**Background**

Schools, clinics and small offices hang cameras and wireless access points on one cable each, which brings both data and power. Their cabinets are full and nobody on site is a network specialist. We need a managed 24-port Ethernet switch, one rack unit high, that feeds these devices and joins the building's fibre backbone.

**Goals**

- 24 RJ45 ports: at least 8 at 2.5 Gb/s and 16 at 10 Gb/s.
- Two SFP28 uplinks, with modules changed live and without tools.
- Up to 90 W on any port and at least 650 W over all ports together.
- The state of every port and of the switch can be read at the front without a laptop. A reset is there, but safe from stray fingers.
- A technician swaps the whole unit from the front aisle with one screwdriver, after unplugging it.
- 20,000 a year, at a factory cost of about 550 euros.

**Constraints**

- Rack to EIA-310: 44.45 mm per unit, 450 mm between posts, 482.6 mm over the mounting flanges, M6 fixings 465.1 x 31.75 mm apart.
- Depth at most 550 mm, mass at most 9 kg.
- Our existing rear rails share the weight. They take four M4 screws a side at half height, 110 mm apart, the first 120 mm behind the front face.
- Mains 100 to 240 V through one latching C13 cord, rated 10 A.
- A DC backup feed takes over when mains fails. Its keyed 20-pin socket needs a 50 x 14 mm window at the rear.
- Dry indoor air, in at the front at up to 40 °C and out at the rear, at most 20 K warmer in a full rack. This also holds when any one moving part has failed.
- Radio emission to CISPR 32 class A, safety to IEC 62368-1, and 1,500 V isolation between the powered cable pairs and the case.

---

**What the power and the heat demand**

The power comes first, because one 10 A cord limits it. The brief wants 650 W for devices, which is 7.2 ports at 90 W. I round up to eight full ports, 720 W, and allow 150 W for the electronics. That is 870 W. At 100 V and an assumed 92% efficiency the cord carries 870 / (0.92 x 100) = 9.5 A. A ninth full port would make it 10.4 A, so eight is the end.

For the heat I count 90 W in the chips (two line chips at 5 W, four at 12 W, the switch chip at 32 W), about 75 W lost in the supply, 30 W in the fans and some 25 W in converters: 220 W. A rise of 20 K at 40 °C then needs 220 / (1.13 x 1005 x 0.020) = 9.7 l/s.

**One row of ports, and chips straight behind them**

Stacked jacks would put 24 ports in 12 columns of 14.3 mm, only 172 mm wide. But each line chip serves four ports and needs a heat sink 55.6 mm wide, and six of those side by side take 334 mm. Most would stand far from their ports. A single row in three bought blocks of eight lets each chip sit 125 mm behind the face, within 1 mm of the middle of its four ports, and gives every line chip's sink its own air. The row leaves room for a 23 mm square touch screen on the left and the two uplinks and the reset pinhole on the right. The jacks have clear bodies lit from below; a light pipe over each uplink does the same job there.

The port power switches could go on the main board by making it 60 mm deeper. The case would then be 540 mm deep, just inside the limit, but the main board has eight layers. I put them on a four-layer board of 380 x 60 mm, 11 mm above the main one, over the data lanes. Six stacking connectors for the ports and a small one for the control bus join the two. Each port has four pins, two out and two back, so 90 / 54 = 1.67 A becomes 0.83 A a pin, against a rating of 3 A. The cheaper board area serves the cost aim.

**Moving air through a closed front**

Inside height is 41.7 mm, so a 40 mm fan is the largest that fits upright. I use five, 28 mm deep, so that four remain after a failure. Plug-in fans and a plug-in supply would need housings and connectors, and the brief swaps the whole unit, so fans and an open-frame supply are simply screwed in.

Air enters through five slots of 74 x 1.4 mm and 15 notches under the bezel. In a full rack the notches breathe through a 1.55 mm gap above the unit below. Slots and gap together give about 1,200 mm², so 15 l/s enters at some 12 m/s and costs about 90 Pa. That calls for high-pressure fans, and I choose 450 Pa ones. Behind the main board a film baffle sends the air through the switch chip's sink or through a film duct round the supply.

The sinks are sawn from extruded aluminium 6063. Each spring under a push pin gives 79,000 x 0.6⁴ / (8 x 4.2³ x 5) = 3.5 N/mm, so 12 N at 3.5 mm of squeeze: 24 N on a line chip with two pins, 73 N on the switch chip with six. The 1 mm silicone pad, squeezed to 0.8, costs a 12 W chip 0.0008 / (3 x 0.00044) x 12 = 7 K.

**A steel box with a plastic face**

Tray and cover are 1.0 mm galvanised steel, pierced and blanked from coil, then folded. Together they weigh about 4 kg. At 1.5 mm they would add 2 kg and break the 9 kg limit. Ten staggered beads, 3 mm high, stiffen the floor instead. An aluminium case would be lighter, but I do not need the mass and steel serves the cost.

A painted steel front would save a mould. But the jack shields and uplink cages must press on bare metal to close the radio shield, and bare edges do not belong on the show face. So the steel wall stands 12 mm back, with vents no wider than 5 mm, and a moulded PC-ABS bezel covers it. The space between them spreads the air over the wall's vents.

Conductive foam gaskets close four seams of the cover. Three hooks hold its front edge down, six screws hold the rear and three a side the flanks. Seven brass posts stand 0.1 to 0.5 mm under the cover, so a hand on top lands on them before the sinks, which are 3.1 mm down.

The rack ears are 2 mm steel, one stamping for both sides. If the switch hangs from the ears alone, each rack screw sees about 8.0 x 9.81 x 240 / (2 x 31.75) = 297 N. At the ear's side leg, 10.5 mm away, half the height bends: 297 x 10.5 / (21.5 x 2² / 6) = 218 MPa. That can bend mild galvanised sheet for good, so the rails must be on before anyone lets go. Someone will forget, so the ears are made of S350GD sheet, which yields only at 350 MPa, 350 / 218 = 1.6 times that stress; it folds less willingly, and the ear's bend has to stay free of cracks in trials before release. At the leg's front screws, though, the 7.6 mm countersinks leave only 13.9 mm of the 21.5: 218 x 21.5 / 13.9 = 337 MPa. That is too close to 350, so the ears still need thicker sheet.

Edges left as blanked would cut bare hands, and the technician who pulls the switch out by its ears and carries it may wear no gloves. So the blanks of tray, cover and ears get a pass that deburrs and rounds their outer edges before they are folded, which adds to the factory cost. It leaves the tray's holes for the pressed-in nuts, standoffs and earth stud as pierced, because these parts grip well only in sharp-edged holes.

**Putting it together**

Nuts, standoffs and the earth stud are pressed into the tray. Sockets and fans follow. The soldered main board, with its sinks on, is lowered 22 mm behind its place, because the cages must clear the 9 mm ledge on the front wall, and slid forward through the windows. Then come the bezel with its screen, the power board, baffle, gaskets, duct film, supply and harnesses. The cover drops on 6 mm back, slides forward until its hooks are under the ledge and is screwed down. The ears go on last.

**Check against the brief**

- Ports and uplinks: met in number, 8 at 2.5 Gb/s, 16 at 10 Gb/s and two SFP28 cages with a spring latch. Changing modules live isn't shown: the main board's circuit must limit the inrush, and a test must prove it.
- Port power: met by rating, 90 W a port and 720 W in all; copper heating is to be tested.
- State and reset at the front: met, with screen, lit ports and a 2 mm pinhole.
- Swap: open. Four rack screws come out from the front, but the buyer must still tell us whether the rails let the switch slide forward.
- Rack: met, 43.7 mm high in 44.45, 446 mm between the posts' 450, 482.6 mm over the ears, slots at 465.1 x 31.75 mm.
- Depth: met, 480.3 mm over the uplink mouths, of 550. Mass: met, 8.0 kg of 9.
- Rails: met, four M4 nuts a side at the given places.
- Mains: to be tested. The sum gives 9.5 A at 100 V, and the cord's 10 A holds only if the supply's efficiency times its power factor stays above 0.87 there. The inlet takes a latching V-Lock cord. Backup: the window fits; the changeover is to be tested.
- Air: to be tested. I estimate 15 to 17 l/s, and 12.2 l/s at worst with one fan stopped, which is a rise of 16 K.
- Emission, safety and 1,500 V isolation: to be tested.
- Cost: not costed; parts and work must be priced at 20,000 a year and set against the 550 euros. The four-layer power board, fixed fans and supply, single ear tool and single gasket length serve it.

Some weak spots remain. My estimate for the hottest part of the supply is 111 °C, which needs a measurement before release, held against that part's rated limit. A strip about 11 mm wide between the duct and the side wall lets some air past the supply; another piece of film has to close it. The gaskets stop about 12 mm short of one another at the corners, where only the lapped sheets close the shield, so foam corner pieces must be added. The tapped collars in the tray have walls of only 0.5 mm round the thread, so their screws need a torque limit. The 54 V leads end 11 mm from the centre of their connector, and the plug must bridge that. The bezel's windows are cut straight, so the mould's shut-offs there will wear; they need draft before the mould is made.

design.py (build123d, millimetres) builds the pieces and their assembly, and ends with product, the parts list, where each made piece names the folder of its shop programs. Its other words: bodies: what moves as one, the first standing still; joins: how the copies of a body hold; joints: a tree, each at 0 in the pose drawn; cables: drawn only; order: each copy with the way it comes from, and how far; show: about six seconds of the product at work; stands: false if it is held, hung or bolted down; mounted: what a wall, door or bench holds; limbs: a latch, tab or flap that bends as part of its piece; yearly: how many are made in a year; spec: the ratings, loads, sizes and flows of such a product; tools: tool points with their payload. Part 1 of 2:

FILE: design.py
"""24-port 1U PoE switch: 24 lit RJ45 ports, two SFP28 uplinks, touch screen, 870 W internal supply."""
from math import dist

from build123d import *


# Case
WIDTH, DEPTH, HEIGHT = 442, 480, 43.7
MID, SIDES = HEIGHT / 2, (-1, 1)
T, R, PUNCH_R = 1, 0.8, 0.5  # sheet, inside bend radius, corners of windows
BEZEL_DEPTH, BEZEL_LIFT, BEZEL_EDGE, SEAM = 12, 0.8, 1.2, 0.2
BEZEL_WALL, DRAFT = 2, 0.5
GASKET_GAP = 1  # between tray and cover, over the ledges and behind the rear wall
SIDE_X, FRONT_Y, REAR_Y, WALL_TOP = WIDTH / 2 - T, BEZEL_DEPTH, DEPTH - T - GASKET_GAP, HEIGHT - T - GASKET_GAP  # outside of the tray
LEDGE, SIDE_LEDGE, LIP = 9, 6, 6  # ledges of the front and side walls, rear lip of the cover
CORNER_GAP, CORNER_Z, CORNER_TAB, RELIEF = 0.2, 3, 13.5, 0.5  # the side walls end in tabs that back the rear wall
FRONT_FOOT = SIDE_X - SIDE_LEDGE - RELIEF  # half of the front wall's bend, whose punch passes between the side ledges
TAB_X, TAB_Y, TAB_Z = WIDTH / 2 - BEZEL_WALL - 0.25, 3, (4, 39.5)  # tabs for the bezel screws
BEZEL_SCREWS = [(7.5, 8), (7.5, 36)]  # y, z on both sides
BEZEL_CSK_D, BEZEL_HOLE = 5.5, 2.7  # for an ISO 7046 M2.5 head
BOSSES, BOSS_D, BOSS_PILOT, BOSS_HOLE = [(-78, 31), (78, 31)], 4.4, 1.8, 2.8  # x, z: the bezel is also screwed on from inside
KEY_AT, KEY, KEY_HOLE = (0, 31), (4, 1.4), 4.2  # blade that centres the bezel on the steel wall
COVER_SCREWS = [(y, 8) for y in (30, 240, 450)]
REAR_Z, LIP_TAB, DIMPLE_D, DIMPLE_HOLE = 33, 13, 7, 3.4  # screws in dimpled tabs of the lip
WALL_SCREWS = [(x, REAR_Z) for x in (-167, -42.5, 22.5, 147)]  # beside both power sockets and between the fans
CORNER_SCREWS = [(s * 212, REAR_Z) for s in SIDES]  # through lip, rear wall and corner tab
REAR_SCREWS = WALL_SCREWS + CORNER_SCREWS
EAR_SCREWS = [(y, MID + dz) for y in (17.5, 42.5) for dz in (-12.5, 12.5)]
RAIL_HOLES = [(120 + 110 * i, MID) for i in range(4)]
EAR_COLLARS, SIDE_NUTS = EAR_SCREWS[:2], EAR_SCREWS[2:] + RAIL_HOLES  # by the wall's edge, tapped collars take the place of clinch nuts
CSK_D, CSK_HOLE, COLLAR_H = 6, 4.8, 1  # coined countersinks and tapped collars
NUT_SHANK, NUT_CLEAR, STANDOFF_D, STANDOFF_H, STUD_D = 5.4, 5, 4.2, 8, 4  # self-clinching nuts, standoffs and earth stud
COVER_NUT_SHANK = 4.2
BEAD_L, BEAD_W, BEAD_H = 180, 8, 3  # staggered beads that stiffen the floor
BEADS = [(x, y + dy) for y in (115, 195) for x, dy in ((-100, 0), (0, 20), (100, 0))] + [(x, y + dy) for y in (280, 360) for x, dy in ((35, 0), (100, 20))]
HOOK_W, HOOK_XS, HOOK_SLIDE, HOOK_STEP = 40, (-110, 0, 110), 6, GASKET_GAP + T + 0.1  # under the cover
HOOK_Y, HOOK_FOOT, HOOK_TONGUE, HOOK_LEAD, HOOK_ANGLE = FRONT_Y + LEDGE + 4, 12, 5, 2.5, 20

# Front
SLOT, SLOT_Z, SLOT_PITCH = (74, 1.4), 40.5, 77.5
SLOT_XS = [7.4 + SLOT_PITCH * i for i in range(-2, 3)]
SCREEN, SCREEN_AT = 23, (-204.8, 22.3)
SCREEN_BODY, RIB = (24.6, 28, 3), (1.4, 17)  # behind the bezel
SCREEN_PAD, SCREEN_PAD_X, RESET_GUIDE = (10, 22, 8.5), -208.5, (4.4, 7.3)
PORT_PITCH, BLOCK_PITCH = 14.3, 117.4
BLOCK_XS = [-9.8 + BLOCK_PITCH * i for i in (-1, 0, 1)]
PORT_XS = [PORT_PITCH * (i - 3.5) for i in range(8)]
JACK_W, JACK_H, JACK_D, JACK_Z, JACK_PLAY, NOSE_Y = 114.8, 12.2, 33, 16.5, 0.3, 0.3
PORT_Z, PORT_STEPS = 12, [(11.9, 6.8), (6.3, 8.4), (4.06, 10)]  # RJ45, IEC 60603-7: width, height
CATCH_Y, PLUG_STOP, NOSE_ROOM = NOSE_Y + 2.4, 6.2, 8.6  # IEC 60603-7: end of the latch's catches, and from there to the plug's stop and the port's end
CONTACT_XS = [x + 1.02 * (i - 3.5) for x in PORT_XS for i in range(8)]
COMB_H, COMB_SLOT = 3, 0.6  # stops the plug and guides the contacts' tips
CAGE_XS, CAGE_W, CAGE_H, CAGE_L = [176, 192.25], 14, 8.95, 48.8  # SFP cage, SFF-8432
CAGE_Y = -0.3  # the mouths stand just proud of the bezel, so that a module's shoulder stops on the cage
FOIL, CAGE_PLAY, BEZEL_CAGE_PLAY, LATCH_NOTCH = 0.25, 0.25, 0.35, (6.2, 1.8)
PIPE, PIPE_Z, RESET_AT, RESET_D = 2.4, 23.3, (206, 5.3), 2
INTAKE, INTAKE_XS = (20, 8), [25 * i for i in range(-8, 8) if i]  # air notches under the bezel
VENT, VENT_PITCH, VENT_ROWS = 5, 6.5, [(6.3, 3.6), (27.8, 5), (34.3, 5)]  # z, height: under and over the jacks in the steel wall
FLEX_AT, FLEX_HOLE, FLEX_BORE = (-196, 16), 10, 8  # for the screen's flat cable, 6.5 wide
WALL_HOLES = {FLEX_AT: FLEX_HOLE, RESET_AT: 3.4, KEY_AT: KEY_HOLE, **{at: BOSS_HOLE for at in BOSSES}, **{(x, PIPE_Z): 4.5 for x in CAGE_XS}}
FRONT_VENTS = [(x, z, height) for x in (VENT_PITCH * i for i in range(-30, 33)) for z, height in VENT_ROWS
               if (z > MID or x < CAGE_XS[0] - CAGE_W + VENT) and all(dist((x, z), at) > VENT_PITCH for at in WALL_HOLES)]

# Rack ears, EIA-310; they come loose with the switch and are fitted here, as it goes into the rack
# The rear rails that share its weight in a four-post rack are left off
RACK_W, RACK_HOLES = 482.6, (465.1, 31.75)
EAR_T, EAR_R, EAR_CORNER = 2, 1.6, 3.5
EAR_LEG, EAR_CSK_D, EAR_CSK_HOLE = 50, 7.6, 5.2
EAR_H, RACK_SLOT = 43, (11.8, 7)  # one thickness between slot, edge and bend

# Rear
FAN, FAN_DEPTH, FAN_HOLES = 40, 28, 32  # 40 mm fan frame
FAN_XS = [-140 + 65 * i for i in range(5)]
FAN_SCREWS = [(x + i * FAN_HOLES / 2, MID + j * FAN_HOLES / 2) for x in FAN_XS for i in SIDES for j in SIDES]
GRILLE = range(-15, 16, 6)  # square vents over the blades; none over the hub or by the screws
REAR_VENTS = [(x + u, MID + v) for x in FAN_XS for u in GRILLE for v in GRILLE if 10 < abs(u * v) < 200]
LOOM_Y, LOOM_X, BACKUP_Y = 425, 203, 402  # the fans' leads and the backup leads run on flat floor, behind and beside the beads
SADDLES = [(x + 50, LOOM_Y, 0) for x in FAN_XS[1:-1]] + [(40, BACKUP_Y, 0)] + [(LOOM_X, y, 90) for y in (310, 390)]  # x, y, turn
INLET_X, INLET_CUT, BACKUP_X, BACKUP_CUT = -190, (27.5, 20), 180, (50, 14)
SOCKET_DEPTH, SOCKET_PLAY, BACKUP_LEADS = 19, 0.1, (-5, 5)
TABS_Y, LEAD_BEND = REAR_Y - SOCKET_DEPTH - 4.5, 3.1  # middle of the inlet's tabs; a lead's bend radius, in diameters
EARTH_AT = (INLET_X + 25, TABS_Y)

# Boards
PCB, PCB_CORNER, SCREW_HOLE = 1.6, 2, 3.2
MAIN_X, MAIN_Y, MAIN_TOP = (-213, 213), (15, 250), STANDOFF_H + PCB
SPACER_H, HEADER_Y, PIN_PITCH = 11, 42, 2.54
HEADER_XS = [x + s * 2 * PORT_PITCH for x in BLOCK_XS for s in SIDES]  # one stacking connector for four ports
PORT_COLUMNS = [5 * port + i for port in range(4) for i in (0, 1)]  # 2 x 2 pins a port; the data lanes pass under the empty places
LINK_AT, LINK_COLUMNS = (-68.5, 60), range(3)  # bus and reset of the PoE board
POE_X, POE_Y, POE_Z = (-211, 169), (36, 96), MAIN_TOP + SPACER_H
SPACERS = [(x, y) for x in (-186, -68.5, 48.9, 165) for y in (49, 90)]
MAIN_HOLES = [(207, 46), (-208, 33), *[(x, y) for x in (-207, -100, 8, 134, 207) for y in (172, 244)]]
COVER_POSTS, COVER_POST_H = [(-100, 172), *[(x, y) for x in (8, 134) for y in (172, 244)]], 33  # carry the cover clear of the heat sinks
POE_POSTS, POE_POST_H = [(x, y) for x, y in SPACERS if abs(x) < 100 and y > LINK_AT[1]], 20
MAIN_SCREWS, POE_SCREWS = [at for at in MAIN_HOLES if at not in COVER_POSTS], [at for at in SPACERS if at not in POE_POSTS]
PHYS = [(x + BLOCK_PITCH * s / 4, 125) for x in BLOCK_XS for s in SIDES]
PHY, ASIC, ASIC_AT = (23, 2.2), (35, 2.6), (71, 213)  # side, height
SLOW_PHYS, SLOW_WATTS, FAST_WATTS, ASIC_WATTS = 2, 5, 12, 32  # the first eight ports run at 2.5 Gb/s
JACK_POSTS, POST_D = [(s * 3 * PORT_PITCH, 21.5) for s in SIDES], 2
SOCKET_Y, SOCKET_PEGS, SOCKET_HOLE = CAGE_Y + CAGE_L - FOIL / 2 - 6.2, (-4.8, 4.8), 1.55  # host board layout of INF-8074i
PIPE_LED_Y, PIPE_PEG_Y, PEG_D, PIPE_FIN = 56, 61, 2, 1.2
PEG_PLAY, STAKE_L, STAKE_D = 0.15, 3, 3.6
MAIN_PLUG_AT, POE_PLUG_AT, FLEX_PLUG_AT = (-150, 232), (-201, 83), (FLEX_AT[0], 40)
PLUG_PEG_D, PLUG_PEG_Y, RESET_Y = 3, 7.3, MAIN_Y[0] + 2
FAN_PLUGS = [(146 + 12.5 * i, 228) for i in range(len(FAN_XS))]

# Cage details
FLOOR_L, WELD_GAP, FLOOR_RELIEF, FLAP_H = 34, 0.05, 1, CAGE_H - RELIEF
TONGUE, SLIT, LATCH_LIP, LIP_ANGLE, LATCH_Y, LATCH_HOLE = (5, 16), 0.4, 1.6, 35, 3.8, 3  # SFF-8432: the module's post is 2.5 to 5.1 behind the mouth
TONGUE_RISE = 3  # degrees inward: it follows the thinnest module up to the roof
FINGER, FINGER_Y, FINGER_RISE = (1.5, 6), FRONT_Y - CAGE_Y - 2, 4
GUIDE_Y, GUIDE_L, GUIDE_GAP, GUIDE_H = 19, 6, PIPE_FIN + 0.1, 2  # two lips on the roof aim the light pipe
CAGE_VENT, CAGE_VENTS = 3, [(4.2 * i, 24.5 + 4.5 * j) for i in (-1, 0, 1) for j in range(5)]
ROOF_FINGERS, WALL_FINGERS, FLOOR_FINGERS = (-4.5, -1.5, 1.5, 4.5), (3.2, 6.2), (-4.3, 4.3)
CAGE_PIN, CAGE_PIN_D = (0.7, 2.4), 1
CAGE_PINS = [(-1, 18), (-1, 28), (-1, 37), (-1, 46), (1, 37), (1, 46)]  # side, y

# Heat sinks
FIN_PITCH, FIN_ROOT, FIN_TIP, SINK_BASE, SINK_H, SINK_Z, PUSH_HOLE = 4.5, 1.6, 1.2, 5, 27, MAIN_TOP + 3, 3.2
PHY_SINK = dict(fins=13, length=50, pins=[(-4 * FIN_PITCH, -17), (4 * FIN_PITCH, 17)])
ASIC_SINK = dict(fins=25, length=70, pins=[(i * 5 * FIN_PITCH, j * 21) for i in SIDES for j in (-1, 0, 1)])
PHY_PAD, ASIC_PAD = (21, 21, 1), (33, 33, 0.5)  # thermal pads, squeezed by a fifth
PUSH_PINS = [(x + dx, y + dy) for chips, sink in ((PHYS, PHY_SINK), ([ASIC_AT], ASIC_SINK)) for x, y in chips for dx, dy in sink["pins"]]
SPRING_D, SPRING_WIRE, SPRING_FREE, SPRING_FITTED = 4.8, 0.6, 12.5, 9
PUSH_GRIP = SINK_Z + SINK_BASE + SPRING_FITTED - STANDOFF_H  # from the barb to the head

# Supply, films and gasket
PSU_AT, PSU_W, PSU_L = (-140, 349), 127, 170
PSU_HOLES = [(i * (PSU_W / 2 - 5), j * (PSU_L / 2 - 5 if i else 55)) for i in (-1, 0, 1) for j in (-1, 0, 1)]  # the middle row carries the transformers
PSU_PLUG, PSU_PLUGS = (20, 10, 14), [(-35, 76), (35, 76), (-40, -76), (-10, -76)]  # mains, backup, 54 V, 12 V
PSU_SCREWS = [(PSU_AT[0] + x, PSU_AT[1] + y) for x, y in PSU_HOLES]
STANDOFFS = MAIN_HOLES + SPACERS + PSU_SCREWS
FILM, FILM_R, FILM_TOP, INSULATOR, FILM_HOLE = 0.5, 1, HEIGHT - T - 0.5, (PSU_W + 8, PSU_L + 8), 6
COVER_FILM, DUCT_SHIFT = (PSU_W + 14, PSU_L + 14, FILM), 46
BAFFLE_XS, BAFFLE_Y, BAFFLE_FOOT = (PSU_AT[0] + INSULATOR[0] / 2 + FILM, SIDE_X - T - R), MAIN_Y[1] + 1, 11
DUCT_MOUTH, LEAD_WINDOW_AT = PSU_AT[1] - BAFFLE_Y + FILM / 2, (LOOM_X, 24)
BAFFLE_CUTS = [(ASIC_AT[0], 26.5, 108, 24), (*LEAD_WINDOW_AT, 16, 7), (SIDE_X, WALL_TOP, 2 * SIDE_LEDGE + 1, 3)]  # x, z, size: for the sink's air, fan leads, ledge
GASKET_L, GASKET_R, GASKET_Y, GASKET_X, GASKET_Z = 432, 1.5, FRONT_Y + 7.4, SIDE_X - 3.8, WALL_TOP - 1.5

UP, DOWN = (Align.CENTER, Align.CENTER, Align.MIN), (Align.CENTER, Align.CENTER, Align.MAX)
BACK = (Align.CENTER, Align.MIN, Align.MIN)


def facing_front(y):
    """A sketch plane with x and z as its axes; it looks toward the front."""
    return Plane.XZ.offset(-y)


def on_side(side, x, points):
    """Places on a side wall, z pointing outward."""
    return [Location((side * x, y, z), (0, side * 90, 0)) for y, z in points]


def on_rear(points, y=REAR_Y):
    return [Location((x, y, z), (-90, 0, 0)) for x, z in points]


def folded(plane, points, length, t=T, r=R):
    """Sheet whose middle runs through the points, bent with inside radius r."""
    with BuildPart() as sheet:
        with BuildSketch(plane):
            with BuildLine():
                FilletPolyline(*points, radius=r + t / 2)
            trace(line_width=t)
        extrude(amount=length)
    return sheet.part


def jack_windows():
    with BuildSketch() as windows:
        with Locations(*[(x, JACK_Z) for x in BLOCK_XS]):
            RectangleRounded(JACK_W + 2 * JACK_PLAY, JACK_H + 2 * JACK_PLAY, PUNCH_R)
    return windows.sketch


def cage_windows(play):
    with BuildSketch() as windows:
        with Locations(*[(x, MAIN_TOP - play) for x in CAGE_XS]):
            RectangleRounded(CAGE_W + 2 * (FOIL + play), CAGE_H + 2 * (FOIL + play), PUNCH_R, align=(Align.CENTER, Align.MIN))
    return windows.sketch


def front_wall_holes():
    with BuildSketch() as holes:
        add([jack_windows(), cage_windows(CAGE_PLAY)])
        for row in VENT_ROWS:
            with Locations(*[(x, z) for x, z, height in FRONT_VENTS if (z, height) == row]):
                RectangleRounded(VENT, row[1], PUNCH_R)
        for at, d in WALL_HOLES.items():
            with Locations(at):
                Circle(d / 2)
    return holes.sketch


def rear_wall_holes():
    with BuildSketch() as holes:
        with Locations(*REAR_VENTS):
            RectangleRounded(VENT, VENT, PUNCH_R)
        with Locations(*CORNER_SCREWS):
            Circle(DIMPLE_HOLE / 2)
        for x, cut in ((INLET_X, INLET_CUT), (BACKUP_X, BACKUP_CUT)):
            with Locations((x, MID)):
                RectangleRounded(*cut, PUNCH_R)
    return holes.sketch


def make_tray():
    """Floor and four walls in one sheet; three walls have a ledge for the gasket, and the front one tabs for the bezel."""
    h, bend = T / 2, T + R
    x, tab_x, front, rear, top = SIDE_X - h, TAB_X - h, FRONT_Y + h, REAR_Y - h, WALL_TOP - h
    front_half, rear_half, side_top, side_end = TAB_X - bend, SIDE_X - bend, WALL_TOP - bend - RELIEF, REAR_Y - T - bend - RELIEF
    with BuildPart() as tray:
        add(folded(facing_front(side_end), [(-x, side_top), (-x, h), (x, h), (x, side_top)], side_end - FRONT_Y - bend))
        add(folded(Plane.YZ.offset(-FRONT_FOOT), [(front, TAB_Z[1]), (front, h), (FRONT_Y + LEDGE, h)], 2 * FRONT_FOOT))
        add(folded(Plane.YZ.offset(-front_half), [(FRONT_Y + LEDGE, top), (front, top), (front, TAB_Z[0])], 2 * front_half))
        add(folded(Plane.YZ.offset(-rear_half), [(REAR_Y - LEDGE, h), (rear, h), (rear, WALL_TOP)], 2 * rear_half))
        add(folded(Plane.XY.offset(TAB_Z[0]), [(-tab_x, TAB_Y), (-tab_x, front), (tab_x, front), (tab_x, TAB_Y)], TAB_Z[1] - TAB_Z[0]))
        for s in SIDES:
            add(folded(facing_front(side_end), [(s * x, MID), (s * x, top), (s * (SIDE_X - SIDE_LEDGE), top)], side_end - FRONT_Y - LEDGE - RELIEF))
            add(folded(Plane.XY.offset(CORNER_Z), [(s * x, FRONT_Y + CORNER_GAP), (s * x, rear - T), (s * (SIDE_X - CORNER_TAB), rear - T)], side_top - CORNER_Z))
        with Locations((0, rear, CORNER_Z)):
            Box(2 * (SIDE_X - T - CORNER_GAP), T, WALL_TOP - CORNER_Z, align=UP)
        for z, mode in ((T, Mode.ADD), (0, Mode.SUBTRACT)):
            with BuildSketch(Plane.XY.offset(z)):
                with Locations(*BEADS):
                    RectangleRounded(BEAD_L + 2 * BEAD_H, BEAD_W + 2 * BEAD_H, 2 * BEAD_H)
            extrude(amount=BEAD_H, taper=45, mode=mode)
        with Locations(*on_rear(FAN_SCREWS)):
            CounterSinkHole(CSK_HOLE / 2, CSK_D / 2, T, 90)
        for d, places in ((2.5, [place for side in SIDES for place in on_side(side, TAB_X, BEZEL_SCREWS)]),
                          (3, on_rear(WALL_SCREWS) + on_rear(CORNER_SCREWS, REAR_Y - T)),
                          (4, [place for side in SIDES for place in on_side(side, SIDE_X, EAR_COLLARS)])):
            with Locations(*places):  # tapped collars
                Cylinder((d + T) / 2, T + COLLAR_H, align=DOWN)
                Cylinder(d / 2, T + COLLAR_H, align=DOWN, mode=Mode.SUBTRACT)
        for side in SIDES:
            with Locations(*on_side(side, SIDE_X, COVER_SCREWS)):
                Hole(COVER_NUT_SHANK / 2, T)
            with Locations(*on_side(side, SIDE_X, SIDE_NUTS)):
                Hole(NUT_SHANK / 2, T)
        with Locations(*STANDOFFS):
            Hole(STANDOFF_D / 2, T)
        with Locations(EARTH_AT):
            Hole(STUD_D / 2, T)
        extrude([*(facing_front(FRONT_Y + T) * front_wall_holes()).faces(), *(facing_front(REAR_Y) * rear_wall_holes()).faces()], amount=T, mode=Mode.SUBTRACT)
    return tray.part


def make_cover():
    h, bend, top = T / 2, T + R, HEIGHT - T / 2
    x, half = WIDTH / 2 - h, WIDTH / 2 - bend
    with BuildPart() as cover:
        add(folded(facing_front(DEPTH - bend), [(-x, 0), (-x, top), (x, top), (x, 0)], DEPTH - bend - BEZEL_DEPTH - SEAM))
        add(folded(Plane.YZ.offset(-half), [(DEPTH - LIP, top), (DEPTH - h, top), (DEPTH - h, HEIGHT - LIP)], 2 * half))
        with Locations(*[(s * x, DEPTH - bend, 0) for s in SIDES]):
            Box(T, bend, HEIGHT - CORNER_Z, align=BACK)
        with BuildSketch(facing_front(DEPTH)):
            with Locations(*REAR_SCREWS):
                Rectangle(LIP_TAB, LIP_TAB)
        extrude(amount=T)
        for y, mode in ((DEPTH - T, Mode.ADD), (DEPTH, Mode.SUBTRACT)):  # dimples that bear on the rear wall and sink the screws' heads
            with Locations(*on_rear(REAR_SCREWS, y)):
                Cone(DIMPLE_D / 2, DIMPLE_D / 2 + GASKET_GAP, GASKET_GAP, align=DOWN, mode=mode)
        with Locations(*on_rear(REAR_SCREWS)):
            Hole(DIMPLE_HOLE / 2, 2 * T)
        for side in SIDES:
            with Locations(*on_side(side, WIDTH / 2, COVER_SCREWS)):
                CounterSinkHole(CSK_HOLE / 2, CSK_D / 2, T, 90)
            with Locations(*on_side(side, WIDTH / 2, EAR_SCREWS + RAIL_HOLES)):
                Hole(NUT_CLEAR / 2, T)
    return cover.part


def make_cover_hook():
    """Slides under the ledge of the front wall and holds the cover down on the gasket."""
    foot, step = -T / 2, HOOK_STEP
    tip = Vector(-step - HOOK_TONGUE, foot - step)
    path = [(HOOK_FOOT, foot), (0, foot), (-step, foot - step), tip, tip + Vector(-HOOK_LEAD, 0).rotate(Axis.Z, HOOK_ANGLE)]
    return folded(Plane.YZ.offset(-HOOK_W / 2), path, HOOK_W)


def bezel_form(inset=0):
    """The outside of the bezel, or the room that lies so far inside it."""
    with BuildPart() as form:
        with BuildSketch(facing_front(BEZEL_DEPTH)):
            with Locations((0, (HEIGHT + BEZEL_LIFT) / 2)):
                RectangleRounded(WIDTH - 2 * inset, HEIGHT - BEZEL_LIFT - 2 * inset, 0.8 if inset else T + R)
        extrude(amount=BEZEL_DEPTH - inset, taper=DRAFT)
        fillet(form.faces().sort_by(Axis.Y)[0].edges(), 0.3 if inset else BEZEL_EDGE)
    return form.part


def bezel_screw_holes(side):
    with BuildPart() as holes:
        with Locations(*on_side(side, WIDTH / 2, BEZEL_SCREWS)):
            Cone(BEZEL_HOLE / 2, BEZEL_CSK_D / 2, (BEZEL_CSK_D - BEZEL_HOLE) / 2, align=DOWN)
            Cylinder(BEZEL_HOLE / 2, BEZEL_WALL + 0.1, align=DOWN)
    return holes.part

def make_bezel():
    inside = facing_front(BEZEL_WALL)
    with BuildPart() as bezel:
        add(bezel_form())
        add(bezel_form(BEZEL_WALL), mode=Mode.SUBTRACT)
        with BuildSketch(inside):  # ribs that bear on the steel wall
            with Locations(*[(x + SLOT_PITCH / 2, HEIGHT - 1) for x in SLOT_XS[:-1]]):
                Rectangle(*RIB, align=(Align.CENTER, Align.MAX))
        extrude(amount=BEZEL_DEPTH - BEZEL_WALL, dir=(0, 1, 0), taper=DRAFT)
        with BuildSketch(inside):  # screw bosses
            with Locations(*BOSSES):
                Circle(BOSS_D / 2)
                Circle(BOSS_PILOT / 2, mode=Mode.SUBTRACT)
        extrude(amount=BEZEL_DEPTH - BEZEL_WALL, dir=(0, 1, 0), taper=DRAFT)
        with BuildSketch(inside):  # centring blade
            with Locations(KEY_AT):
                Rectangle(*KEY)
        extrude(amount=BEZEL_DEPTH - BEZEL_WALL + 3, dir=(0, 1, 0), taper=DRAFT)
        chamfer(bezel.faces().sort_by(Axis.Y)[-1].edges().filter_by(Axis.Z), 1)
        with BuildSketch(inside):  # tube that guides a pin to the reset button
            with Locations(RESET_AT):
                Circle(RESET_GUIDE[0] / 2)
                Rectangle(2.4, RESET_AT[1] - BEZEL_WALL, align=(Align.CENTER, Align.MAX))
                Circle(RESET_D / 2, mode=Mode.SUBTRACT)
        extrude(amount=RESET_GUIDE[1], dir=(0, 1, 0), taper=DRAFT)
        with BuildSketch(inside):  # frame that locates the screen
            with Locations(SCREEN_AT):
                Rectangle(SCREEN_BODY[0] - 10, SCREEN_BODY[1] + 2.8)
                Rectangle(SCREEN_BODY[0], SCREEN_BODY[1] + 0.4, mode=Mode.SUBTRACT)
        extrude(amount=-2.5)
        with BuildSketch(inside):
            add([jack_windows(), cage_windows(BEZEL_CAGE_PLAY)])
            with Locations(*[(x, MAIN_TOP - BEZEL_CAGE_PLAY) for x in CAGE_XS]):
                RectangleRounded(LATCH_NOTCH[0], 2 * LATCH_NOTCH[1], PUNCH_R)
            with Locations(*[(x, SLOT_Z) for x in SLOT_XS]):
                SlotOverall(*SLOT)
            with Locations(SCREEN_AT):
                RectangleRounded(SCREEN + 0.2, SCREEN + 0.2, 2.1)
            with Locations(*[(x, PIPE_Z) for x in CAGE_XS]):
                RectangleRounded(PIPE + 0.3, PIPE + 0.3, 0.7)
            with Locations(RESET_AT):
                Circle(RESET_D / 2)
        extrude(amount=BEZEL_WALL, mode=Mode.SUBTRACT)
        with BuildSketch(inside):  # funnels that lead the light pipes in
            with Locations(*[(x, PIPE_Z) for x in CAGE_XS]):
                RectangleRounded(PIPE + 2.3, PIPE + 2.3, 1.7)
        extrude(amount=1.4, taper=40, mode=Mode.SUBTRACT)
        with BuildSketch():
            with Locations(*[(x, BEZEL_DEPTH - INTAKE[1] / 2) for x in INTAKE_XS]):
                Trapezoid(*INTAKE, 88, rotation=180)
        extrude(amount=BEZEL_LIFT + BEZEL_WALL + 0.5, mode=Mode.SUBTRACT)
        add([bezel_screw_holes(side) for side in SIDES], mode=Mode.SUBTRACT)
    return bezel.part


def make_ear():
    """The right ear; turned over, it is the left one."""
    x, h = WIDTH / 2, EAR_T / 2
    with BuildPart() as ear:
        add(folded(Plane.XY.offset(-EAR_H / 2), [(RACK_W / 2, h), (x + h, h), (x + h, EAR_LEG)], EAR_H, EAR_T, EAR_R))
        fillet(ear.edges().filter_by(Axis.Y).group_by(Axis.X)[-1] + ear.edges().filter_by(Axis.X).group_by(Axis.Y)[-1], EAR_CORNER)
        with BuildSketch(facing_front(EAR_T)):
            with Locations(*[(RACK_HOLES[0] / 2, s * RACK_HOLES[1] / 2) for s in SIDES]):
                SlotOverall(*RACK_SLOT)
        extrude(amount=EAR_T, mode=Mode.SUBTRACT)
        with Locations(*on_side(1, x + EAR_T, [(y, z - MID) for y, z in EAR_SCREWS])):
            CounterSinkHole(EAR_CSK_HOLE / 2, EAR_CSK_D / 2, EAR_T, 90)
    return ear.part


def make_cage():
    """Folded from one strip and welded shut, with a latch tongue in its floor and fingers that press 0.15 on the steel front wall."""
    h, bend = FOIL / 2, 2 * FOIL
    x, top, half = CAGE_W / 2 + h, CAGE_H + FOIL + h, CAGE_W / 2 - FOIL
    wall = CAGE_L - bend
    knee = Vector(TONGUE[1], h) + Vector(LATCH_LIP - TONGUE[1], 0).rotate(Axis.Z, -TONGUE_RISE)
    lip = knee + Vector(-LATCH_LIP, 0).rotate(Axis.Z, LIP_ANGLE - TONGUE_RISE)
    with BuildPart() as cage:
        add(folded(facing_front(wall), [(-x, 0), (-x, top), (x, top), (x, bend)], wall, FOIL, FOIL))
        add(folded(facing_front(FLOOR_L), [(x, top / 2), (x, h), (-CAGE_W / 2 + WELD_GAP, h)], FLOOR_L, FOIL, FOIL))
        add(folded(Plane.YZ.offset(-half), [(wall - 2, top), (CAGE_L - h, top), (CAGE_L - h, 0)], 2 * half, FOIL, FOIL))
        with Locations((0, CAGE_L - FOIL, 0)):  # the rear flap laps the walls' ends
            Box(CAGE_W + 2 * FOIL, FOIL, FLAP_H, align=BACK)
        with Locations(*[(s * x, wall, 0) for s in SIDES]):
            Box(FOIL, FOIL - WELD_GAP, FLAP_H, align=BACK)
        with Locations((x, FLOOR_L + FLOOR_RELIEF, 0)):
            Box(FOIL, wall - FLOOR_L - FLOOR_RELIEF, bend, align=BACK)
        with Locations(*[(s * x, y, 0) for s, y in CAGE_PINS]):
            Box(FOIL, *CAGE_PIN, align=DOWN)
        Box(TONGUE[0] + 2 * SLIT, TONGUE[1] + RELIEF, FOIL, align=BACK, mode=Mode.SUBTRACT)
        add(folded(Plane.YZ.offset(-TONGUE[0] / 2), [(TONGUE[1] + RELIEF, h), (TONGUE[1], h), knee, lip], TONGUE[0], FOIL, FOIL))
        with Locations((0, LATCH_Y, 0)):
            Box(LATCH_HOLE, LATCH_HOLE, CAGE_H / 2, align=UP, mode=Mode.SUBTRACT)
        with Locations(*[(*at, top) for at in CAGE_VENTS]):
            Hole(CAGE_VENT / 2, FOIL)
        for side in SIDES:
            with Locations((side * (GUIDE_GAP + FOIL + GUIDE_H + h) / 2, GUIDE_Y, top)):
                Box(GUIDE_H + h, GUIDE_L, FOIL, mode=Mode.SUBTRACT)
            with Locations((side * (GUIDE_GAP + FOIL) / 2, GUIDE_Y, top - h)):
                Box(FOIL, GUIDE_L, GUIDE_H + FOIL, align=UP)
        root = FINGER_Y - FINGER[1] / 2
        roots = [Location((u, root, top)) for u in ROOF_FINGERS] + [Location((u, root, h), (0, 180, 0)) for u in FLOOR_FINGERS]
        roots += [place for side in SIDES for place in on_side(side, x, [(root, z) for z in WALL_FINGERS])]
        with Locations(*roots):
            Box(*FINGER, FOIL, align=(Align.CENTER, Align.MIN, Align.CENTER), mode=Mode.SUBTRACT)
            with Locations(Rot(FINGER_RISE, 0, 0)):
                Box(*FINGER, FOIL, align=(Align.CENTER, Align.MIN, Align.CENTER))
    return cage.part


def make_light_pipe(staked=True):
    """Takes the light of an LED behind the cage to the bezel; its fin stands in the cage's guide, and its peg is heat-staked under the board."""
    z, roof, peg = PIPE_Z - MAIN_TOP, CAGE_H + 2 * FOIL, PEG_D - PEG_PLAY
    head = STAKE_D if staked else peg
    with BuildPart() as pipe:
        with BuildLine():
            FilletPolyline((0, 0, z), (0, PIPE_LED_Y, z), (0, PIPE_LED_Y, 1.5), radius=7)
        with BuildSketch(Plane.XZ):
            with Locations((0, z)):
                RectangleRounded(PIPE, PIPE, 0.6)
        sweep()
        with Locations((0, PIPE_LED_Y, 3)):
            Box(PIPE_FIN, PIPE_PEG_Y - PIPE_LED_Y, 2.5, align=BACK)
        with Locations((0, CAGE_Y + GUIDE_Y, roof)):
            Box(PIPE_FIN, GUIDE_L, z - roof, align=UP)
        with Locations((0, PIPE_PEG_Y, 0)):
            Cylinder(1.5, 6, align=UP)
            Cylinder(peg / 2, PCB, align=DOWN)
        with Locations((0, PIPE_PEG_Y, -PCB)):
            Cylinder(head / 2, STAKE_L * (peg / head) ** 2, align=DOWN)
    return pipe.part


def sink_section(fins, pins):
    """Tapered fins on a base; a fin is left out where the push pins stand."""
    xs = [FIN_PITCH * (i - fins // 2) for i in range(fins)]
    with BuildSketch() as section:
        Rectangle(2 * xs[-1] + FIN_ROOT, SINK_BASE, align=(Align.CENTER, Align.MIN))
        with Locations(*[(x, 0) for x in xs if all(abs(x - px) > 1 for px, _ in pins)]):
            Polygon((-FIN_ROOT / 2, SINK_BASE), (FIN_ROOT / 2, SINK_BASE), (FIN_TIP / 2, SINK_H), (-FIN_TIP / 2, SINK_H), align=None)
    return section.sketch


def heat_sink(fins, length, pins):
    with BuildPart() as sink:
        extrude(Plane.XZ * sink_section(fins, pins), amount=length / 2, both=True)
        with Locations(*pins):
            Hole(PUSH_HOLE / 2, SINK_BASE)
    return sink.part


def make_phy_sink():
    return heat_sink(**PHY_SINK)


def make_switch_sink():
    return heat_sink(**ASIC_SINK)


def slab(width, length, height, corner=1):
    with BuildPart() as block:
        with BuildSketch():
            RectangleRounded(width, length, corner)
        extrude(amount=height)
    return block.part


def make_phy_pad():
    return slab(*PHY_PAD)


def make_switch_pad():
    return slab(*ASIC_PAD)


def make_gasket():
    """Conductive foam of D section, squeezed by a third between tray and cover."""
    with BuildPart() as gasket:
        with BuildSketch(Plane.YZ):
            Circle(GASKET_R)
            split(bisect_by=Plane.ZX)
        extrude(amount=GASKET_L / 2, both=True)
    return gasket.part


def make_screen_pad():
    """Soft foam between screen and steel wall; squeezed by 1.5 mm, it keeps the screen on its tape with 2 to 3 N."""
    return slab(*SCREEN_PAD)


def make_cover_film():
    """Insulates the cover from the supply and closes the duct round it."""
    return slab(*COVER_FILM)


def tube(outside, bore, height):
    with BuildPart() as ring:
        Cylinder(outside / 2, height, align=UP)
        Hole(bore / 2)
    return ring.part


def make_sink_spring():
    return tube(SPRING_D, SPRING_D - 2 * SPRING_WIRE, SPRING_FITTED)


def make_insulator():
    """Also the supply's duct, which begins at the baffle. Its inner wall ends early, so that every fan can draw on it."""
    x, y, h = INSULATOR[0] / 2, INSULATOR[1] / 2, FILM / 2
    with BuildPart() as film:
        add(folded(facing_front(y), [(-x, FILM_TOP - T), (-x, h), (x, h), (x, FILM_TOP - T)], y + DUCT_MOUTH, FILM, FILM_R))
        with Locations((x, y - DUCT_SHIFT, 0)):
            Box(FILM + 2 * FILM_R, DUCT_SHIFT, FILM_TOP, align=BACK, mode=Mode.SUBTRACT)
        with Locations(*PSU_HOLES):
            Hole(FILM_HOLE / 2, FILM)
    return film.part


def make_baffle():
    """Closes the case from floor to cover behind the main board: air from over and under the board must pass the switch chip's sink or the supply."""
    floor = T + FILM / 2
    with BuildPart() as baffle:
        add(folded(Plane.YZ.offset(BAFFLE_XS[0]), [(BAFFLE_FOOT, floor), (0, floor), (0, FILM_TOP)], BAFFLE_XS[1] - BAFFLE_XS[0], FILM, FILM_R))
        with BuildSketch(Plane.XZ):
            for x, z, width, height in BAFFLE_CUTS:
                with Locations((x, z)):
                    RectangleRounded(width, height, PUNCH_R)
        extrude(amount=FILM, both=True, mode=Mode.SUBTRACT)
    return baffle.part


def bare_board(xs, ys, holes):
    with BuildPart() as board:
        with BuildSketch():
            with Locations((sum(xs) / 2, sum(ys) / 2)):
                RectangleRounded(xs[1] - xs[0], ys[1] - ys[0], PCB_CORNER)
            for d, points in holes:
                with Locations(*points):
                    Circle(d / 2, mode=Mode.SUBTRACT)
        extrude(amount=PCB)
    return board.part


def make_main_board():
    return bare_board(MAIN_X, MAIN_Y, [
        (SCREW_HOLE, MAIN_HOLES + SPACERS),
        (PUSH_HOLE, PUSH_PINS),
        (POST_D, [(x + dx, y) for x in BLOCK_XS for dx, y in JACK_POSTS]),
        (PEG_D, [(x, PIPE_PEG_Y) for x in CAGE_XS]),
        (SOCKET_HOLE, [(x + dx, SOCKET_Y) for x in CAGE_XS for dx in SOCKET_PEGS]),
        (CAGE_PIN_D, [(x + s * (CAGE_W + FOIL) / 2, CAGE_Y + y) for x in CAGE_XS for s, y in CAGE_PINS])])


def make_poe_board():
    return bare_board(POE_X, POE_Y, [(SCREW_HOLE, SPACERS), (PLUG_PEG_D, [(POE_PLUG_AT[0], POE_PLUG_AT[1] + PLUG_PEG_Y)])])


# Bought parts; their solder legs and balls are left out

def port_openings():
    with BuildSketch() as ports:
        with Locations(*[(x, PORT_Z) for x in PORT_XS]):
            for width, height in PORT_STEPS:
                Rectangle(width, height, align=(Align.CENTER, Align.MIN))
    return ports.sketch


def make_jack_shield():
    bottom = JACK_Z - JACK_H / 2
    with BuildPart() as shield:
        with Locations((0, NOSE_Y, bottom)):
            Box(JACK_W, JACK_D, JACK_H, align=BACK)
        fillet(shield.edges().filter_by(Axis.Y), 0.4)
        with Locations((0, NOSE_Y + FOIL, bottom + FOIL), (0, MAIN_Y[0], bottom - FOIL)):
            Box(JACK_W - 2 * FOIL, JACK_D - MAIN_Y[0], JACK_H - 2 * FOIL, align=BACK, mode=Mode.SUBTRACT)
        with Locations((0, NOSE_Y + FOIL, bottom + FOIL)):
            Box(JACK_W - 2 * FOIL, JACK_D - 2 * FOIL, JACK_H - 2 * FOIL, align=BACK, mode=Mode.SUBTRACT)
        extrude(facing_front(NOSE_Y + FOIL) * port_openings(), amount=FOIL, mode=Mode.SUBTRACT)
        with Locations((0, FRONT_Y + T / 2, JACK_Z)):  # earthing humps all round, as the steel wall presses them
            with Locations(*[(x + i * PORT_PITCH / 4, 0, j * (JACK_H + JACK_PLAY) / 2) for x in PORT_XS for i in SIDES for j in SIDES]):
                Box(2, 3, JACK_PLAY)
            with Locations(*[(i * (JACK_W + JACK_PLAY) / 2, 0, j * JACK_H / 3) for i in SIDES for j in SIDES]):
                Box(JACK_PLAY, 3, 2)
    return shield.part


def make_jack_body():
    """Clear body that carries the light of the LEDs under it; the transformers lie behind the ports."""
    with BuildPart() as body:
        with Locations((0, NOSE_Y + FOIL, JACK_Z - JACK_H / 2 + FOIL)):
            Box(JACK_W - 2 * FOIL, JACK_D - 2 * FOIL, JACK_H - 2 * FOIL, align=BACK)
        with Locations((0, 20, MAIN_TOP)):
            Box(JACK_W - 2, 13, 2, align=BACK)
        with Locations(*[(x, y, MAIN_TOP) for x, y in JACK_POSTS]):
            Cylinder(POST_D / 2 - 0.1, PCB, align=DOWN)
        extrude(facing_front(CATCH_Y + NOSE_ROOM) * port_openings(), amount=CATCH_Y + NOSE_ROOM - NOSE_Y, mode=Mode.SUBTRACT)
        with Locations(*[(x, CATCH_Y, PORT_Z) for x in PORT_XS]):  # the latch's shoulders spring up here, behind two catches
            Box(PORT_STEPS[1][0], NOSE_ROOM, PORT_STEPS[2][1], align=BACK, mode=Mode.SUBTRACT)
        with Locations(*[(x, CATCH_Y + PLUG_STOP, PORT_Z) for x in PORT_XS]):  # comb; the plug's nose passes over it
            Box(PORT_STEPS[0][0], NOSE_ROOM - PLUG_STOP, COMB_H, align=BACK)
        with Locations(*[(x, CATCH_Y + PLUG_STOP, PORT_Z) for x in CONTACT_XS]):
            Box(COMB_SLOT, NOSE_ROOM - PLUG_STOP, COMB_H, align=BACK, mode=Mode.SUBTRACT)
        add(make_jack_contacts(), mode=Mode.SUBTRACT)
    return body.part


def make_jack_contacts():
    with BuildPart() as contacts:
        with Locations(*[Location((x, NOSE_Y + 1.5, PORT_Z - 0.5), (16, 0, 0)) for x in CONTACT_XS]):
            Box(0.45, 9, 0.3, align=BACK)
    return contacts.part


def make_sfp_socket():
    with BuildPart() as socket:
        Box(11, 9, 5.4, align=UP)
        with Locations(*[(x, 0) for x in SOCKET_PEGS]):
            Cylinder(SOCKET_HOLE / 2 - 0.05, 1, align=DOWN)
        with Locations((0, -4.5, 2.4)):
            Box(9.4, 6.8, 1.2, align=BACK, mode=Mode.SUBTRACT)  # for the module's 1.0 card
    return socket.part


def make_screen():
    with BuildPart() as screen:
        with BuildSketch(facing_front(BEZEL_WALL)):
            RectangleRounded(SCREEN, SCREEN, 2)
        extrude(amount=BEZEL_WALL)
        with BuildSketch(facing_front(BEZEL_WALL)):
            Rectangle(*SCREEN_BODY[:2])
        extrude(amount=-SCREEN_BODY[2])
    return screen.part


def make_reset_switch():
    """Right-angle tactile switch; it hangs under the board."""
    with BuildPart() as switch:
        Box(4.5, 4, 2 * (STANDOFF_H - RESET_AT[1]), align=(Align.CENTER, Align.MIN, Align.CENTER))
        with Locations(Rot(90, 0, 0)):
            Hole(1.3, 2)
    return switch.part


def make_reset_button():
    with BuildPart() as button:
        with BuildSketch(facing_front(1.75)):
            Circle(1.25)
        extrude(amount=8.75)
    return button.part


def make_grommet():
    with BuildPart() as grommet:
        Cylinder(FLEX_HOLE / 2, T)
        with Locations((0, 0, T), (0, 0, -T)):
            Cylinder(FLEX_HOLE / 2 + 1.5, T)
        Hole(FLEX_BORE / 2)
    return grommet.part


def header_pins(columns):
    """Two rows; in each column the front pin comes first."""
    return [(PIN_PITCH * (column - columns[-1] / 2), row * PIN_PITCH / 2) for column in columns for row in SIDES]


def make_header(columns):
    """The shroud's funnel takes the socket before the pins do."""
    length = PIN_PITCH * (columns[-1] + 1)
    with BuildPart() as header:
        Box(length + 3.6, 8.6, 10, align=UP)
        with Locations((0, 0, 2.5)):
            Box(length + 0.4, 5.4, 7.5, align=UP, mode=Mode.SUBTRACT)
        chamfer(header.faces().sort_by(Axis.Z)[-1].inner_wires()[0].edges(), 1)
        with Locations(*header_pins(columns)):
            Box(0.64, 0.64, 8.5, align=UP)
    return header.part


def make_header_socket(columns):
    with BuildPart() as socket:
        Box(PIN_PITCH * (columns[-1] + 1), 5, SPACER_H - 2.5, align=UP)
        with Locations(*header_pins(columns)):
            Box(0.64, 0.64, 7, align=UP, mode=Mode.SUBTRACT)
    return socket.part


def make_fan_frame():
    """Its outlet face is at z = 0."""
    with BuildPart() as frame:
        with BuildSketch():
            RectangleRounded(FAN, FAN, 3)
            Circle(19, mode=Mode.SUBTRACT)
            with GridLocations(FAN_HOLES, FAN_HOLES, 2, 2):
                Circle(1.7, mode=Mode.SUBTRACT)
        extrude(amount=-FAN_DEPTH)
        with BuildSketch():
            Circle(9)
            Rectangle(FAN - 1, 1.5)
            Rectangle(1.5, FAN - 1)
        extrude(amount=-6)
        Cylinder(1.5, FAN_DEPTH - 4, align=DOWN)
    return frame.part


def make_fan_rotor():
    with BuildPart() as rotor:
        with Locations((0, 0, -6.1)):
            Cylinder(9, FAN_DEPTH - 7, align=DOWN)
        with Locations((0, 0, -17)), PolarLocations(13, 5):
            Box(9.4, 0.8, 12, rotation=(40, 0, 0))
        Hole(1.55, FAN_DEPTH - 3.9)
    return rotor.part

def socket_core(cut, grown=0):
    """The body of a power socket; grown by the foil, the outside of its shield."""
    width, height = (size - 2 * (SOCKET_PLAY + FOIL - grown) for size in cut)
    return Pos(0, 0, -SOCKET_DEPTH - grown) * slab(width, height, SOCKET_DEPTH + grown, PUNCH_R - FOIL + grown)


def snap_in_housing(cut):
    """A flange before the wall, a body through it, a barb on each end behind it, and on top a window for the latch of the cord's plug."""
    with BuildPart() as housing:
        Box(cut[0] + 3, cut[1] + 3, 1, align=UP)
        add(socket_core(cut))
        with BuildSketch(Plane.XZ):
            Polygon((cut[0] / 2 - 0.4, -T - 5), (cut[0] / 2 + 0.4, -T), (cut[0] / 2 - 0.4, -T), align=None)
            mirror(about=Plane.YZ)
        extrude(amount=3, both=True)
        with Locations((0, -cut[1] / 2, -2)):
            Box(6, 5, 3, align=DOWN, mode=Mode.SUBTRACT)
    return housing.part


def make_socket_shield(socket, cut):
    """A can that closes the wall's window against radio leakage; humps earth it on the window's bare edges."""
    with BuildPart() as shield:
        add(socket_core(cut, FOIL))
        add([socket_core(cut), socket], mode=Mode.SUBTRACT)
        with Locations((0, 0, -T)):
            with GridLocations(7, cut[1] - SOCKET_PLAY, round(cut[0] / 7), 2):
                Box(2, SOCKET_PLAY, 2 * T)
            with GridLocations(cut[0] - SOCKET_PLAY, 9, 2, 2):
                Box(SOCKET_PLAY, 2, 2 * T)
    return shield.part


def make_inlet():
    """IEC 60320 C14, for a V-Lock cord."""
    with BuildPart() as inlet:
        add(snap_in_housing(INLET_CUT))
        with BuildSketch(Plane.XY.offset(1)) as recess:
            Rectangle(24.25, 16.3)
            chamfer(recess.vertices().group_by(Axis.Y)[0], 4)
        extrude(amount=-18, mode=Mode.SUBTRACT)
        for x, y, length in ((-7, 2, 12), (7, 2, 12), (0, -2, 15)):
            with Locations((x, y, -17)):
                Box(2, 4, length, align=UP)
            with Locations((x, y, -SOCKET_DEPTH)):  # an insulating collar leads the tab through the shield
                Box(3, 7.5, 2, align=DOWN)
                Box(0.8, 6.3, 9, align=DOWN)
    return inlet.part


def make_backup_socket():
    with BuildPart() as socket:
        add(snap_in_housing(BACKUP_CUT))
        with BuildSketch(Plane.XY.offset(1)) as recess:
            Rectangle(BACKUP_CUT[0] - 3, BACKUP_CUT[1] - 3)
            chamfer(recess.vertices().group_by(Axis.Y)[0], 3)  # the plug goes in one way up only
        extrude(amount=-10, mode=Mode.SUBTRACT)
        with Locations((0, 0, -9)), GridLocations(4.2, 4.2, 10, 2):
            Box(1.1, 1.1, 7, align=UP)
        with Locations(*[(x, 0, -SOCKET_DEPTH) for x in BACKUP_LEADS]):  # collars for the leads
            Cylinder(2.5, 2, align=DOWN)
    return socket.part


def make_supply():
    with BuildPart() as supply:
        Box(PSU_W, PSU_L, PCB, align=UP)
        with Locations(*PSU_HOLES):
            Hole(1.7)
        with Locations((-22, 0, PCB), (24, 0, PCB)):  # heat sinks
            Box(5, 130, 28, align=UP)
        with Locations((1, -27.5, PCB), (1, 27.5, PCB), (-44, 27.5, PCB)):  # transformers and choke
            Box(30, 32, 26, align=UP)
        with Locations((44, -30, PCB + 12), (44, 30, PCB + 12)):  # bulk capacitors
            Cylinder(12.5, 45, rotation=(90, 0, 0))
        with Locations(*[(x, y, PCB) for x, y in PSU_PLUGS]):
            Box(*PSU_PLUG, align=UP)
    return supply.part


def make_push_pin():
    with BuildPart() as pin:
        Cylinder(1.5, PUSH_GRIP, align=UP)
        Cone(1.1, 2, 3, align=DOWN)
        with Locations((0, 0, -3)):
            Box(1, 4, 9, align=UP, mode=Mode.SUBTRACT)
        with Locations((0, 0, PUSH_GRIP)):
            Cylinder(3, 1.5, align=UP)
    return pin.part


def make_spacer(height):
    with BuildPart() as spacer:
        with BuildSketch():
            RegularPolygon(2.5, 6, major_radius=False)
        extrude(amount=height)
        Cylinder(1.5, 6, align=DOWN)
        with Locations((0, 0, height)):
            Hole(1.5, 7)
    return spacer.part


def cross_recess(size, depth):
    with BuildPart() as recess:
        with BuildSketch():
            Rectangle(size, size / 5)
            Rectangle(size / 5, size)
        extrude(amount=-depth)
    return recess.part


def flat_screw(d, length, head, head_h):
    """Countersunk, cross recess; a short head is undercut for thin sheet."""
    with BuildPart() as screw:
        Cone(head / 2 - head_h, head / 2, head_h, align=DOWN)
        Cylinder(d / 2, length, align=DOWN)
        add(cross_recess(head / 2, head_h * 0.8), mode=Mode.SUBTRACT)
    return screw.part


def pan_screw(d, length, head, head_h):
    with BuildPart() as screw:
        Cylinder(head / 2, head_h, align=UP)
        fillet(screw.edges().sort_by(Axis.Z)[-1], head_h / 2)
        Cylinder(d / 2, length, align=DOWN)
        add(Pos(0, 0, head_h) * cross_recess(d, head_h * 2 / 3), mode=Mode.SUBTRACT)
    return screw.part


def make_clinch_nut(d, shank, body, height):
    with BuildPart() as nut:
        Cylinder(body / 2, height, align=UP)
        Cylinder(shank / 2, 0.9, align=DOWN)
        Hole(d / 2)
    return nut.part


def make_saddle():
    with BuildPart() as saddle:
        Box(20, 20, 2, align=UP)
        Box(4, 18, 17, align=UP)
        with Locations((0, 0, 2)):
            Box(4, 15, 13.5, align=UP, mode=Mode.SUBTRACT)
    return saddle.part


def make_stud():
    with BuildPart() as stud:
        Cylinder(STUD_D / 2, 10, align=UP)
    return stud.part


def make_nut():
    with BuildPart() as nut:
        with BuildSketch():
            RegularPolygon(3.5, 6, major_radius=False)
            Circle(2, mode=Mode.SUBTRACT)
        extrude(amount=3.2)
    return nut.part


def make_toothed_washer():
    with BuildPart() as washer:
        add(tube(8, 4.3, 0.8))
        with PolarLocations(4, 10):
            Box(1.6, 0.7, 0.8, align=UP, mode=Mode.SUBTRACT)
    return washer.part


def make_lug():
    with BuildPart() as lug:
        add(tube(8, 4.3, 0.8))
        with Locations((6, 0, 0)):
            Box(6, 4, 0.8, align=UP)
        with Locations((11, 0, 2)):
            Cylinder(2, 6, rotation=(0, 90, 0))
    return lug.part


if __name__ == "__main__":
    ear, cage, pipe, socket = make_ear(), make_cage(), make_light_pipe(), make_sfp_socket()
    shield, jack, contacts = make_jack_shield(), make_jack_body(), make_jack_contacts()
    phy, phy_pad, phy_sink = slab(PHY[0], *PHY), make_phy_pad(), make_phy_sink()
    push_pin, spring = make_push_pin(), make_sink_spring()
    header, header_socket = make_header(PORT_COLUMNS), make_header_socket(PORT_COLUMNS)
    spacer, cover_post, poe_post = make_spacer(SPACER_H), make_spacer(COVER_POST_H), make_spacer(POE_POST_H)
    frame, rotor, gasket = make_fan_frame(), make_fan_rotor(), make_gasket()
    nut, cover_nut = make_clinch_nut(4, NUT_SHANK, 7.9, 2), make_clinch_nut(3, COVER_NUT_SHANK, 6.3, 1.5)
    hook, saddle, standoff = make_cover_hook(), make_saddle(), tube(STANDOFF_D, 3, STANDOFF_H)
    pan, rear_screw, boss_screw = pan_screw(3, 6, 5.6, 2.4), pan_screw(3, 5, 6, 1), pan_screw(2.2, 6.5, 4.2, 1.8)
    bezel_screw, cover_screw = flat_screw(2.5, 5, BEZEL_CSK_D, 1.5), flat_screw(3, 5, CSK_D, 0.9)
    ear_screw, fan_screw = flat_screw(4, 8, EAR_CSK_D, 1.6), flat_screw(4, 10, CSK_D, 0.9)
    inlet, backup = make_inlet(), make_backup_socket()
    inlet_at, backup_at = on_rear([(INLET_X, MID), (BACKUP_X, MID)])
    fans = [Location((x, REAR_Y - T, MID), (-90, 0, 0)) for x in FAN_XS]
    seams = [Location((0, GASKET_Y, WALL_TOP)), *[Location((s * GASKET_X, (FRONT_Y + LEDGE + REAR_Y) / 2, WALL_TOP), (0, 0, 90)) for s in SIDES],
             Location((0, DEPTH - T, GASKET_Z), (90, 0, 0))]
    assembly = Compound(children=[
        Location() * make_tray(),  # Tray-1
        Location() * make_cover(),  # Cover-1
        *[Location((x, HOOK_Y, HEIGHT - T)) * hook for x in HOOK_XS],  # Cover hook
        Location((*PSU_AT, FILM_TOP)) * make_cover_film(),  # Cover film-1
        Location() * make_bezel(),  # Bezel-1
        *[Location((0, 0, MID), (0, turn, 0)) * ear for turn in (180, 0)],  # Ear
        Location((SCREEN_AT[0], 0, SCREEN_AT[1])) * make_screen(),  # Screen-1
        Location((SCREEN_PAD_X, BEZEL_WALL + SCREEN_BODY[2], SCREEN_AT[1]), (-90, 0, 0)) * make_screen_pad(),  # Screen pad-1
        *[place * gasket for place in seams],  # Gasket
        Location((0, 0, STANDOFF_H)) * make_main_board(),  # Main board-1
        Location((0, 0, POE_Z)) * make_poe_board(),  # PoE board-1
        *[Location((x, 0, 0)) * shield for x in BLOCK_XS],  # Jack shield
        *[Location((x, 0, 0)) * jack for x in BLOCK_XS],  # Jack body
        *[Location((x, 0, 0)) * contacts for x in BLOCK_XS],  # Jack contacts
        *[Location((x, CAGE_Y, MAIN_TOP)) * cage for x in CAGE_XS],  # SFP cage
        *[Location((x, SOCKET_Y, MAIN_TOP)) * socket for x in CAGE_XS],  # SFP socket
        *[Location((x, 0, MAIN_TOP)) * pipe for x in CAGE_XS],  # Light pipe
        *[Location((x, HEADER_Y, MAIN_TOP)) * header for x in HEADER_XS],  # PoE header
        *[Location((x, HEADER_Y, MAIN_TOP + 2.5)) * header_socket for x in HEADER_XS],  # PoE socket
        Location((*LINK_AT, MAIN_TOP)) * make_header(LINK_COLUMNS),  # Link header-1
        Location((*LINK_AT, MAIN_TOP + 2.5)) * make_header_socket(LINK_COLUMNS),  # Link socket-1
        *[Location((x, y, MAIN_TOP)) * phy for x, y in PHYS[:SLOW_PHYS]],  # 2.5G PHY
        *[Location((x, y, MAIN_TOP)) * phy for x, y in PHYS[SLOW_PHYS:]],  # 10G PHY
        *[Location((x, y, MAIN_TOP + PHY[1])) * phy_pad for x, y in PHYS],  # PHY pad
        *[Location((x, y, SINK_Z)) * phy_sink for x, y in PHYS],  # PHY heat sink
        Location((*ASIC_AT, MAIN_TOP)) * slab(ASIC[0], *ASIC),  # Switch chip-1
        Location((*ASIC_AT, MAIN_TOP + ASIC[1])) * make_switch_pad(),  # Switch pad-1
        Location((*ASIC_AT, SINK_Z)) * make_switch_sink(),  # Switch heat sink-1
        *[Location((x, y, STANDOFF_H)) * push_pin for x, y in PUSH_PINS],  # Push pin
        *[Location((x, y, SINK_Z + SINK_BASE)) * spring for x, y in PUSH_PINS],  # Sink spring
        Location((RESET_AT[0], RESET_Y, RESET_AT[1])) * make_reset_switch(),  # Reset switch-1
        Location((RESET_AT[0], RESET_Y, RESET_AT[1])) * make_reset_button(),  # Reset button-1
        Location((FLEX_AT[0], FRONT_Y + T / 2, FLEX_AT[1]), (90, 0, 0)) * make_grommet(),  # Grommet-1
        Location((*PSU_AT, T)) * make_insulator(),  # Insulator-1
        Location((*PSU_AT, STANDOFF_H)) * make_supply(),  # Power supply-1
        Location((0, BAFFLE_Y, 0)) * make_baffle(),  # Air baffle-1
        *[place * frame for place in fans],  # Fan
        *[place * rotor for place in fans],  # Fan rotor
        inlet_at * inlet,  # Mains inlet-1
        inlet_at * make_socket_shield(inlet, INLET_CUT),  # Inlet shield-1
        backup_at * backup,  # Backup socket-1
        backup_at * make_socket_shield(backup, BACKUP_CUT),  # Backup shield-1
        Location((*EARTH_AT, 0)) * make_stud(),  # Earth stud-1
        Location((*EARTH_AT, T)) * make_toothed_washer(),  # Toothed washer-1
        Location((*EARTH_AT, T + 0.8), (0, 0, 180)) * make_lug(),  # Earth lug-1
        Location((*EARTH_AT, T + 1.6)) * make_nut(),  # Earth nut-1
        *[place * Rot(180, 0, 0) * nut for s in SIDES for place in on_side(s, SIDE_X - T, SIDE_NUTS)],  # Clinch nut
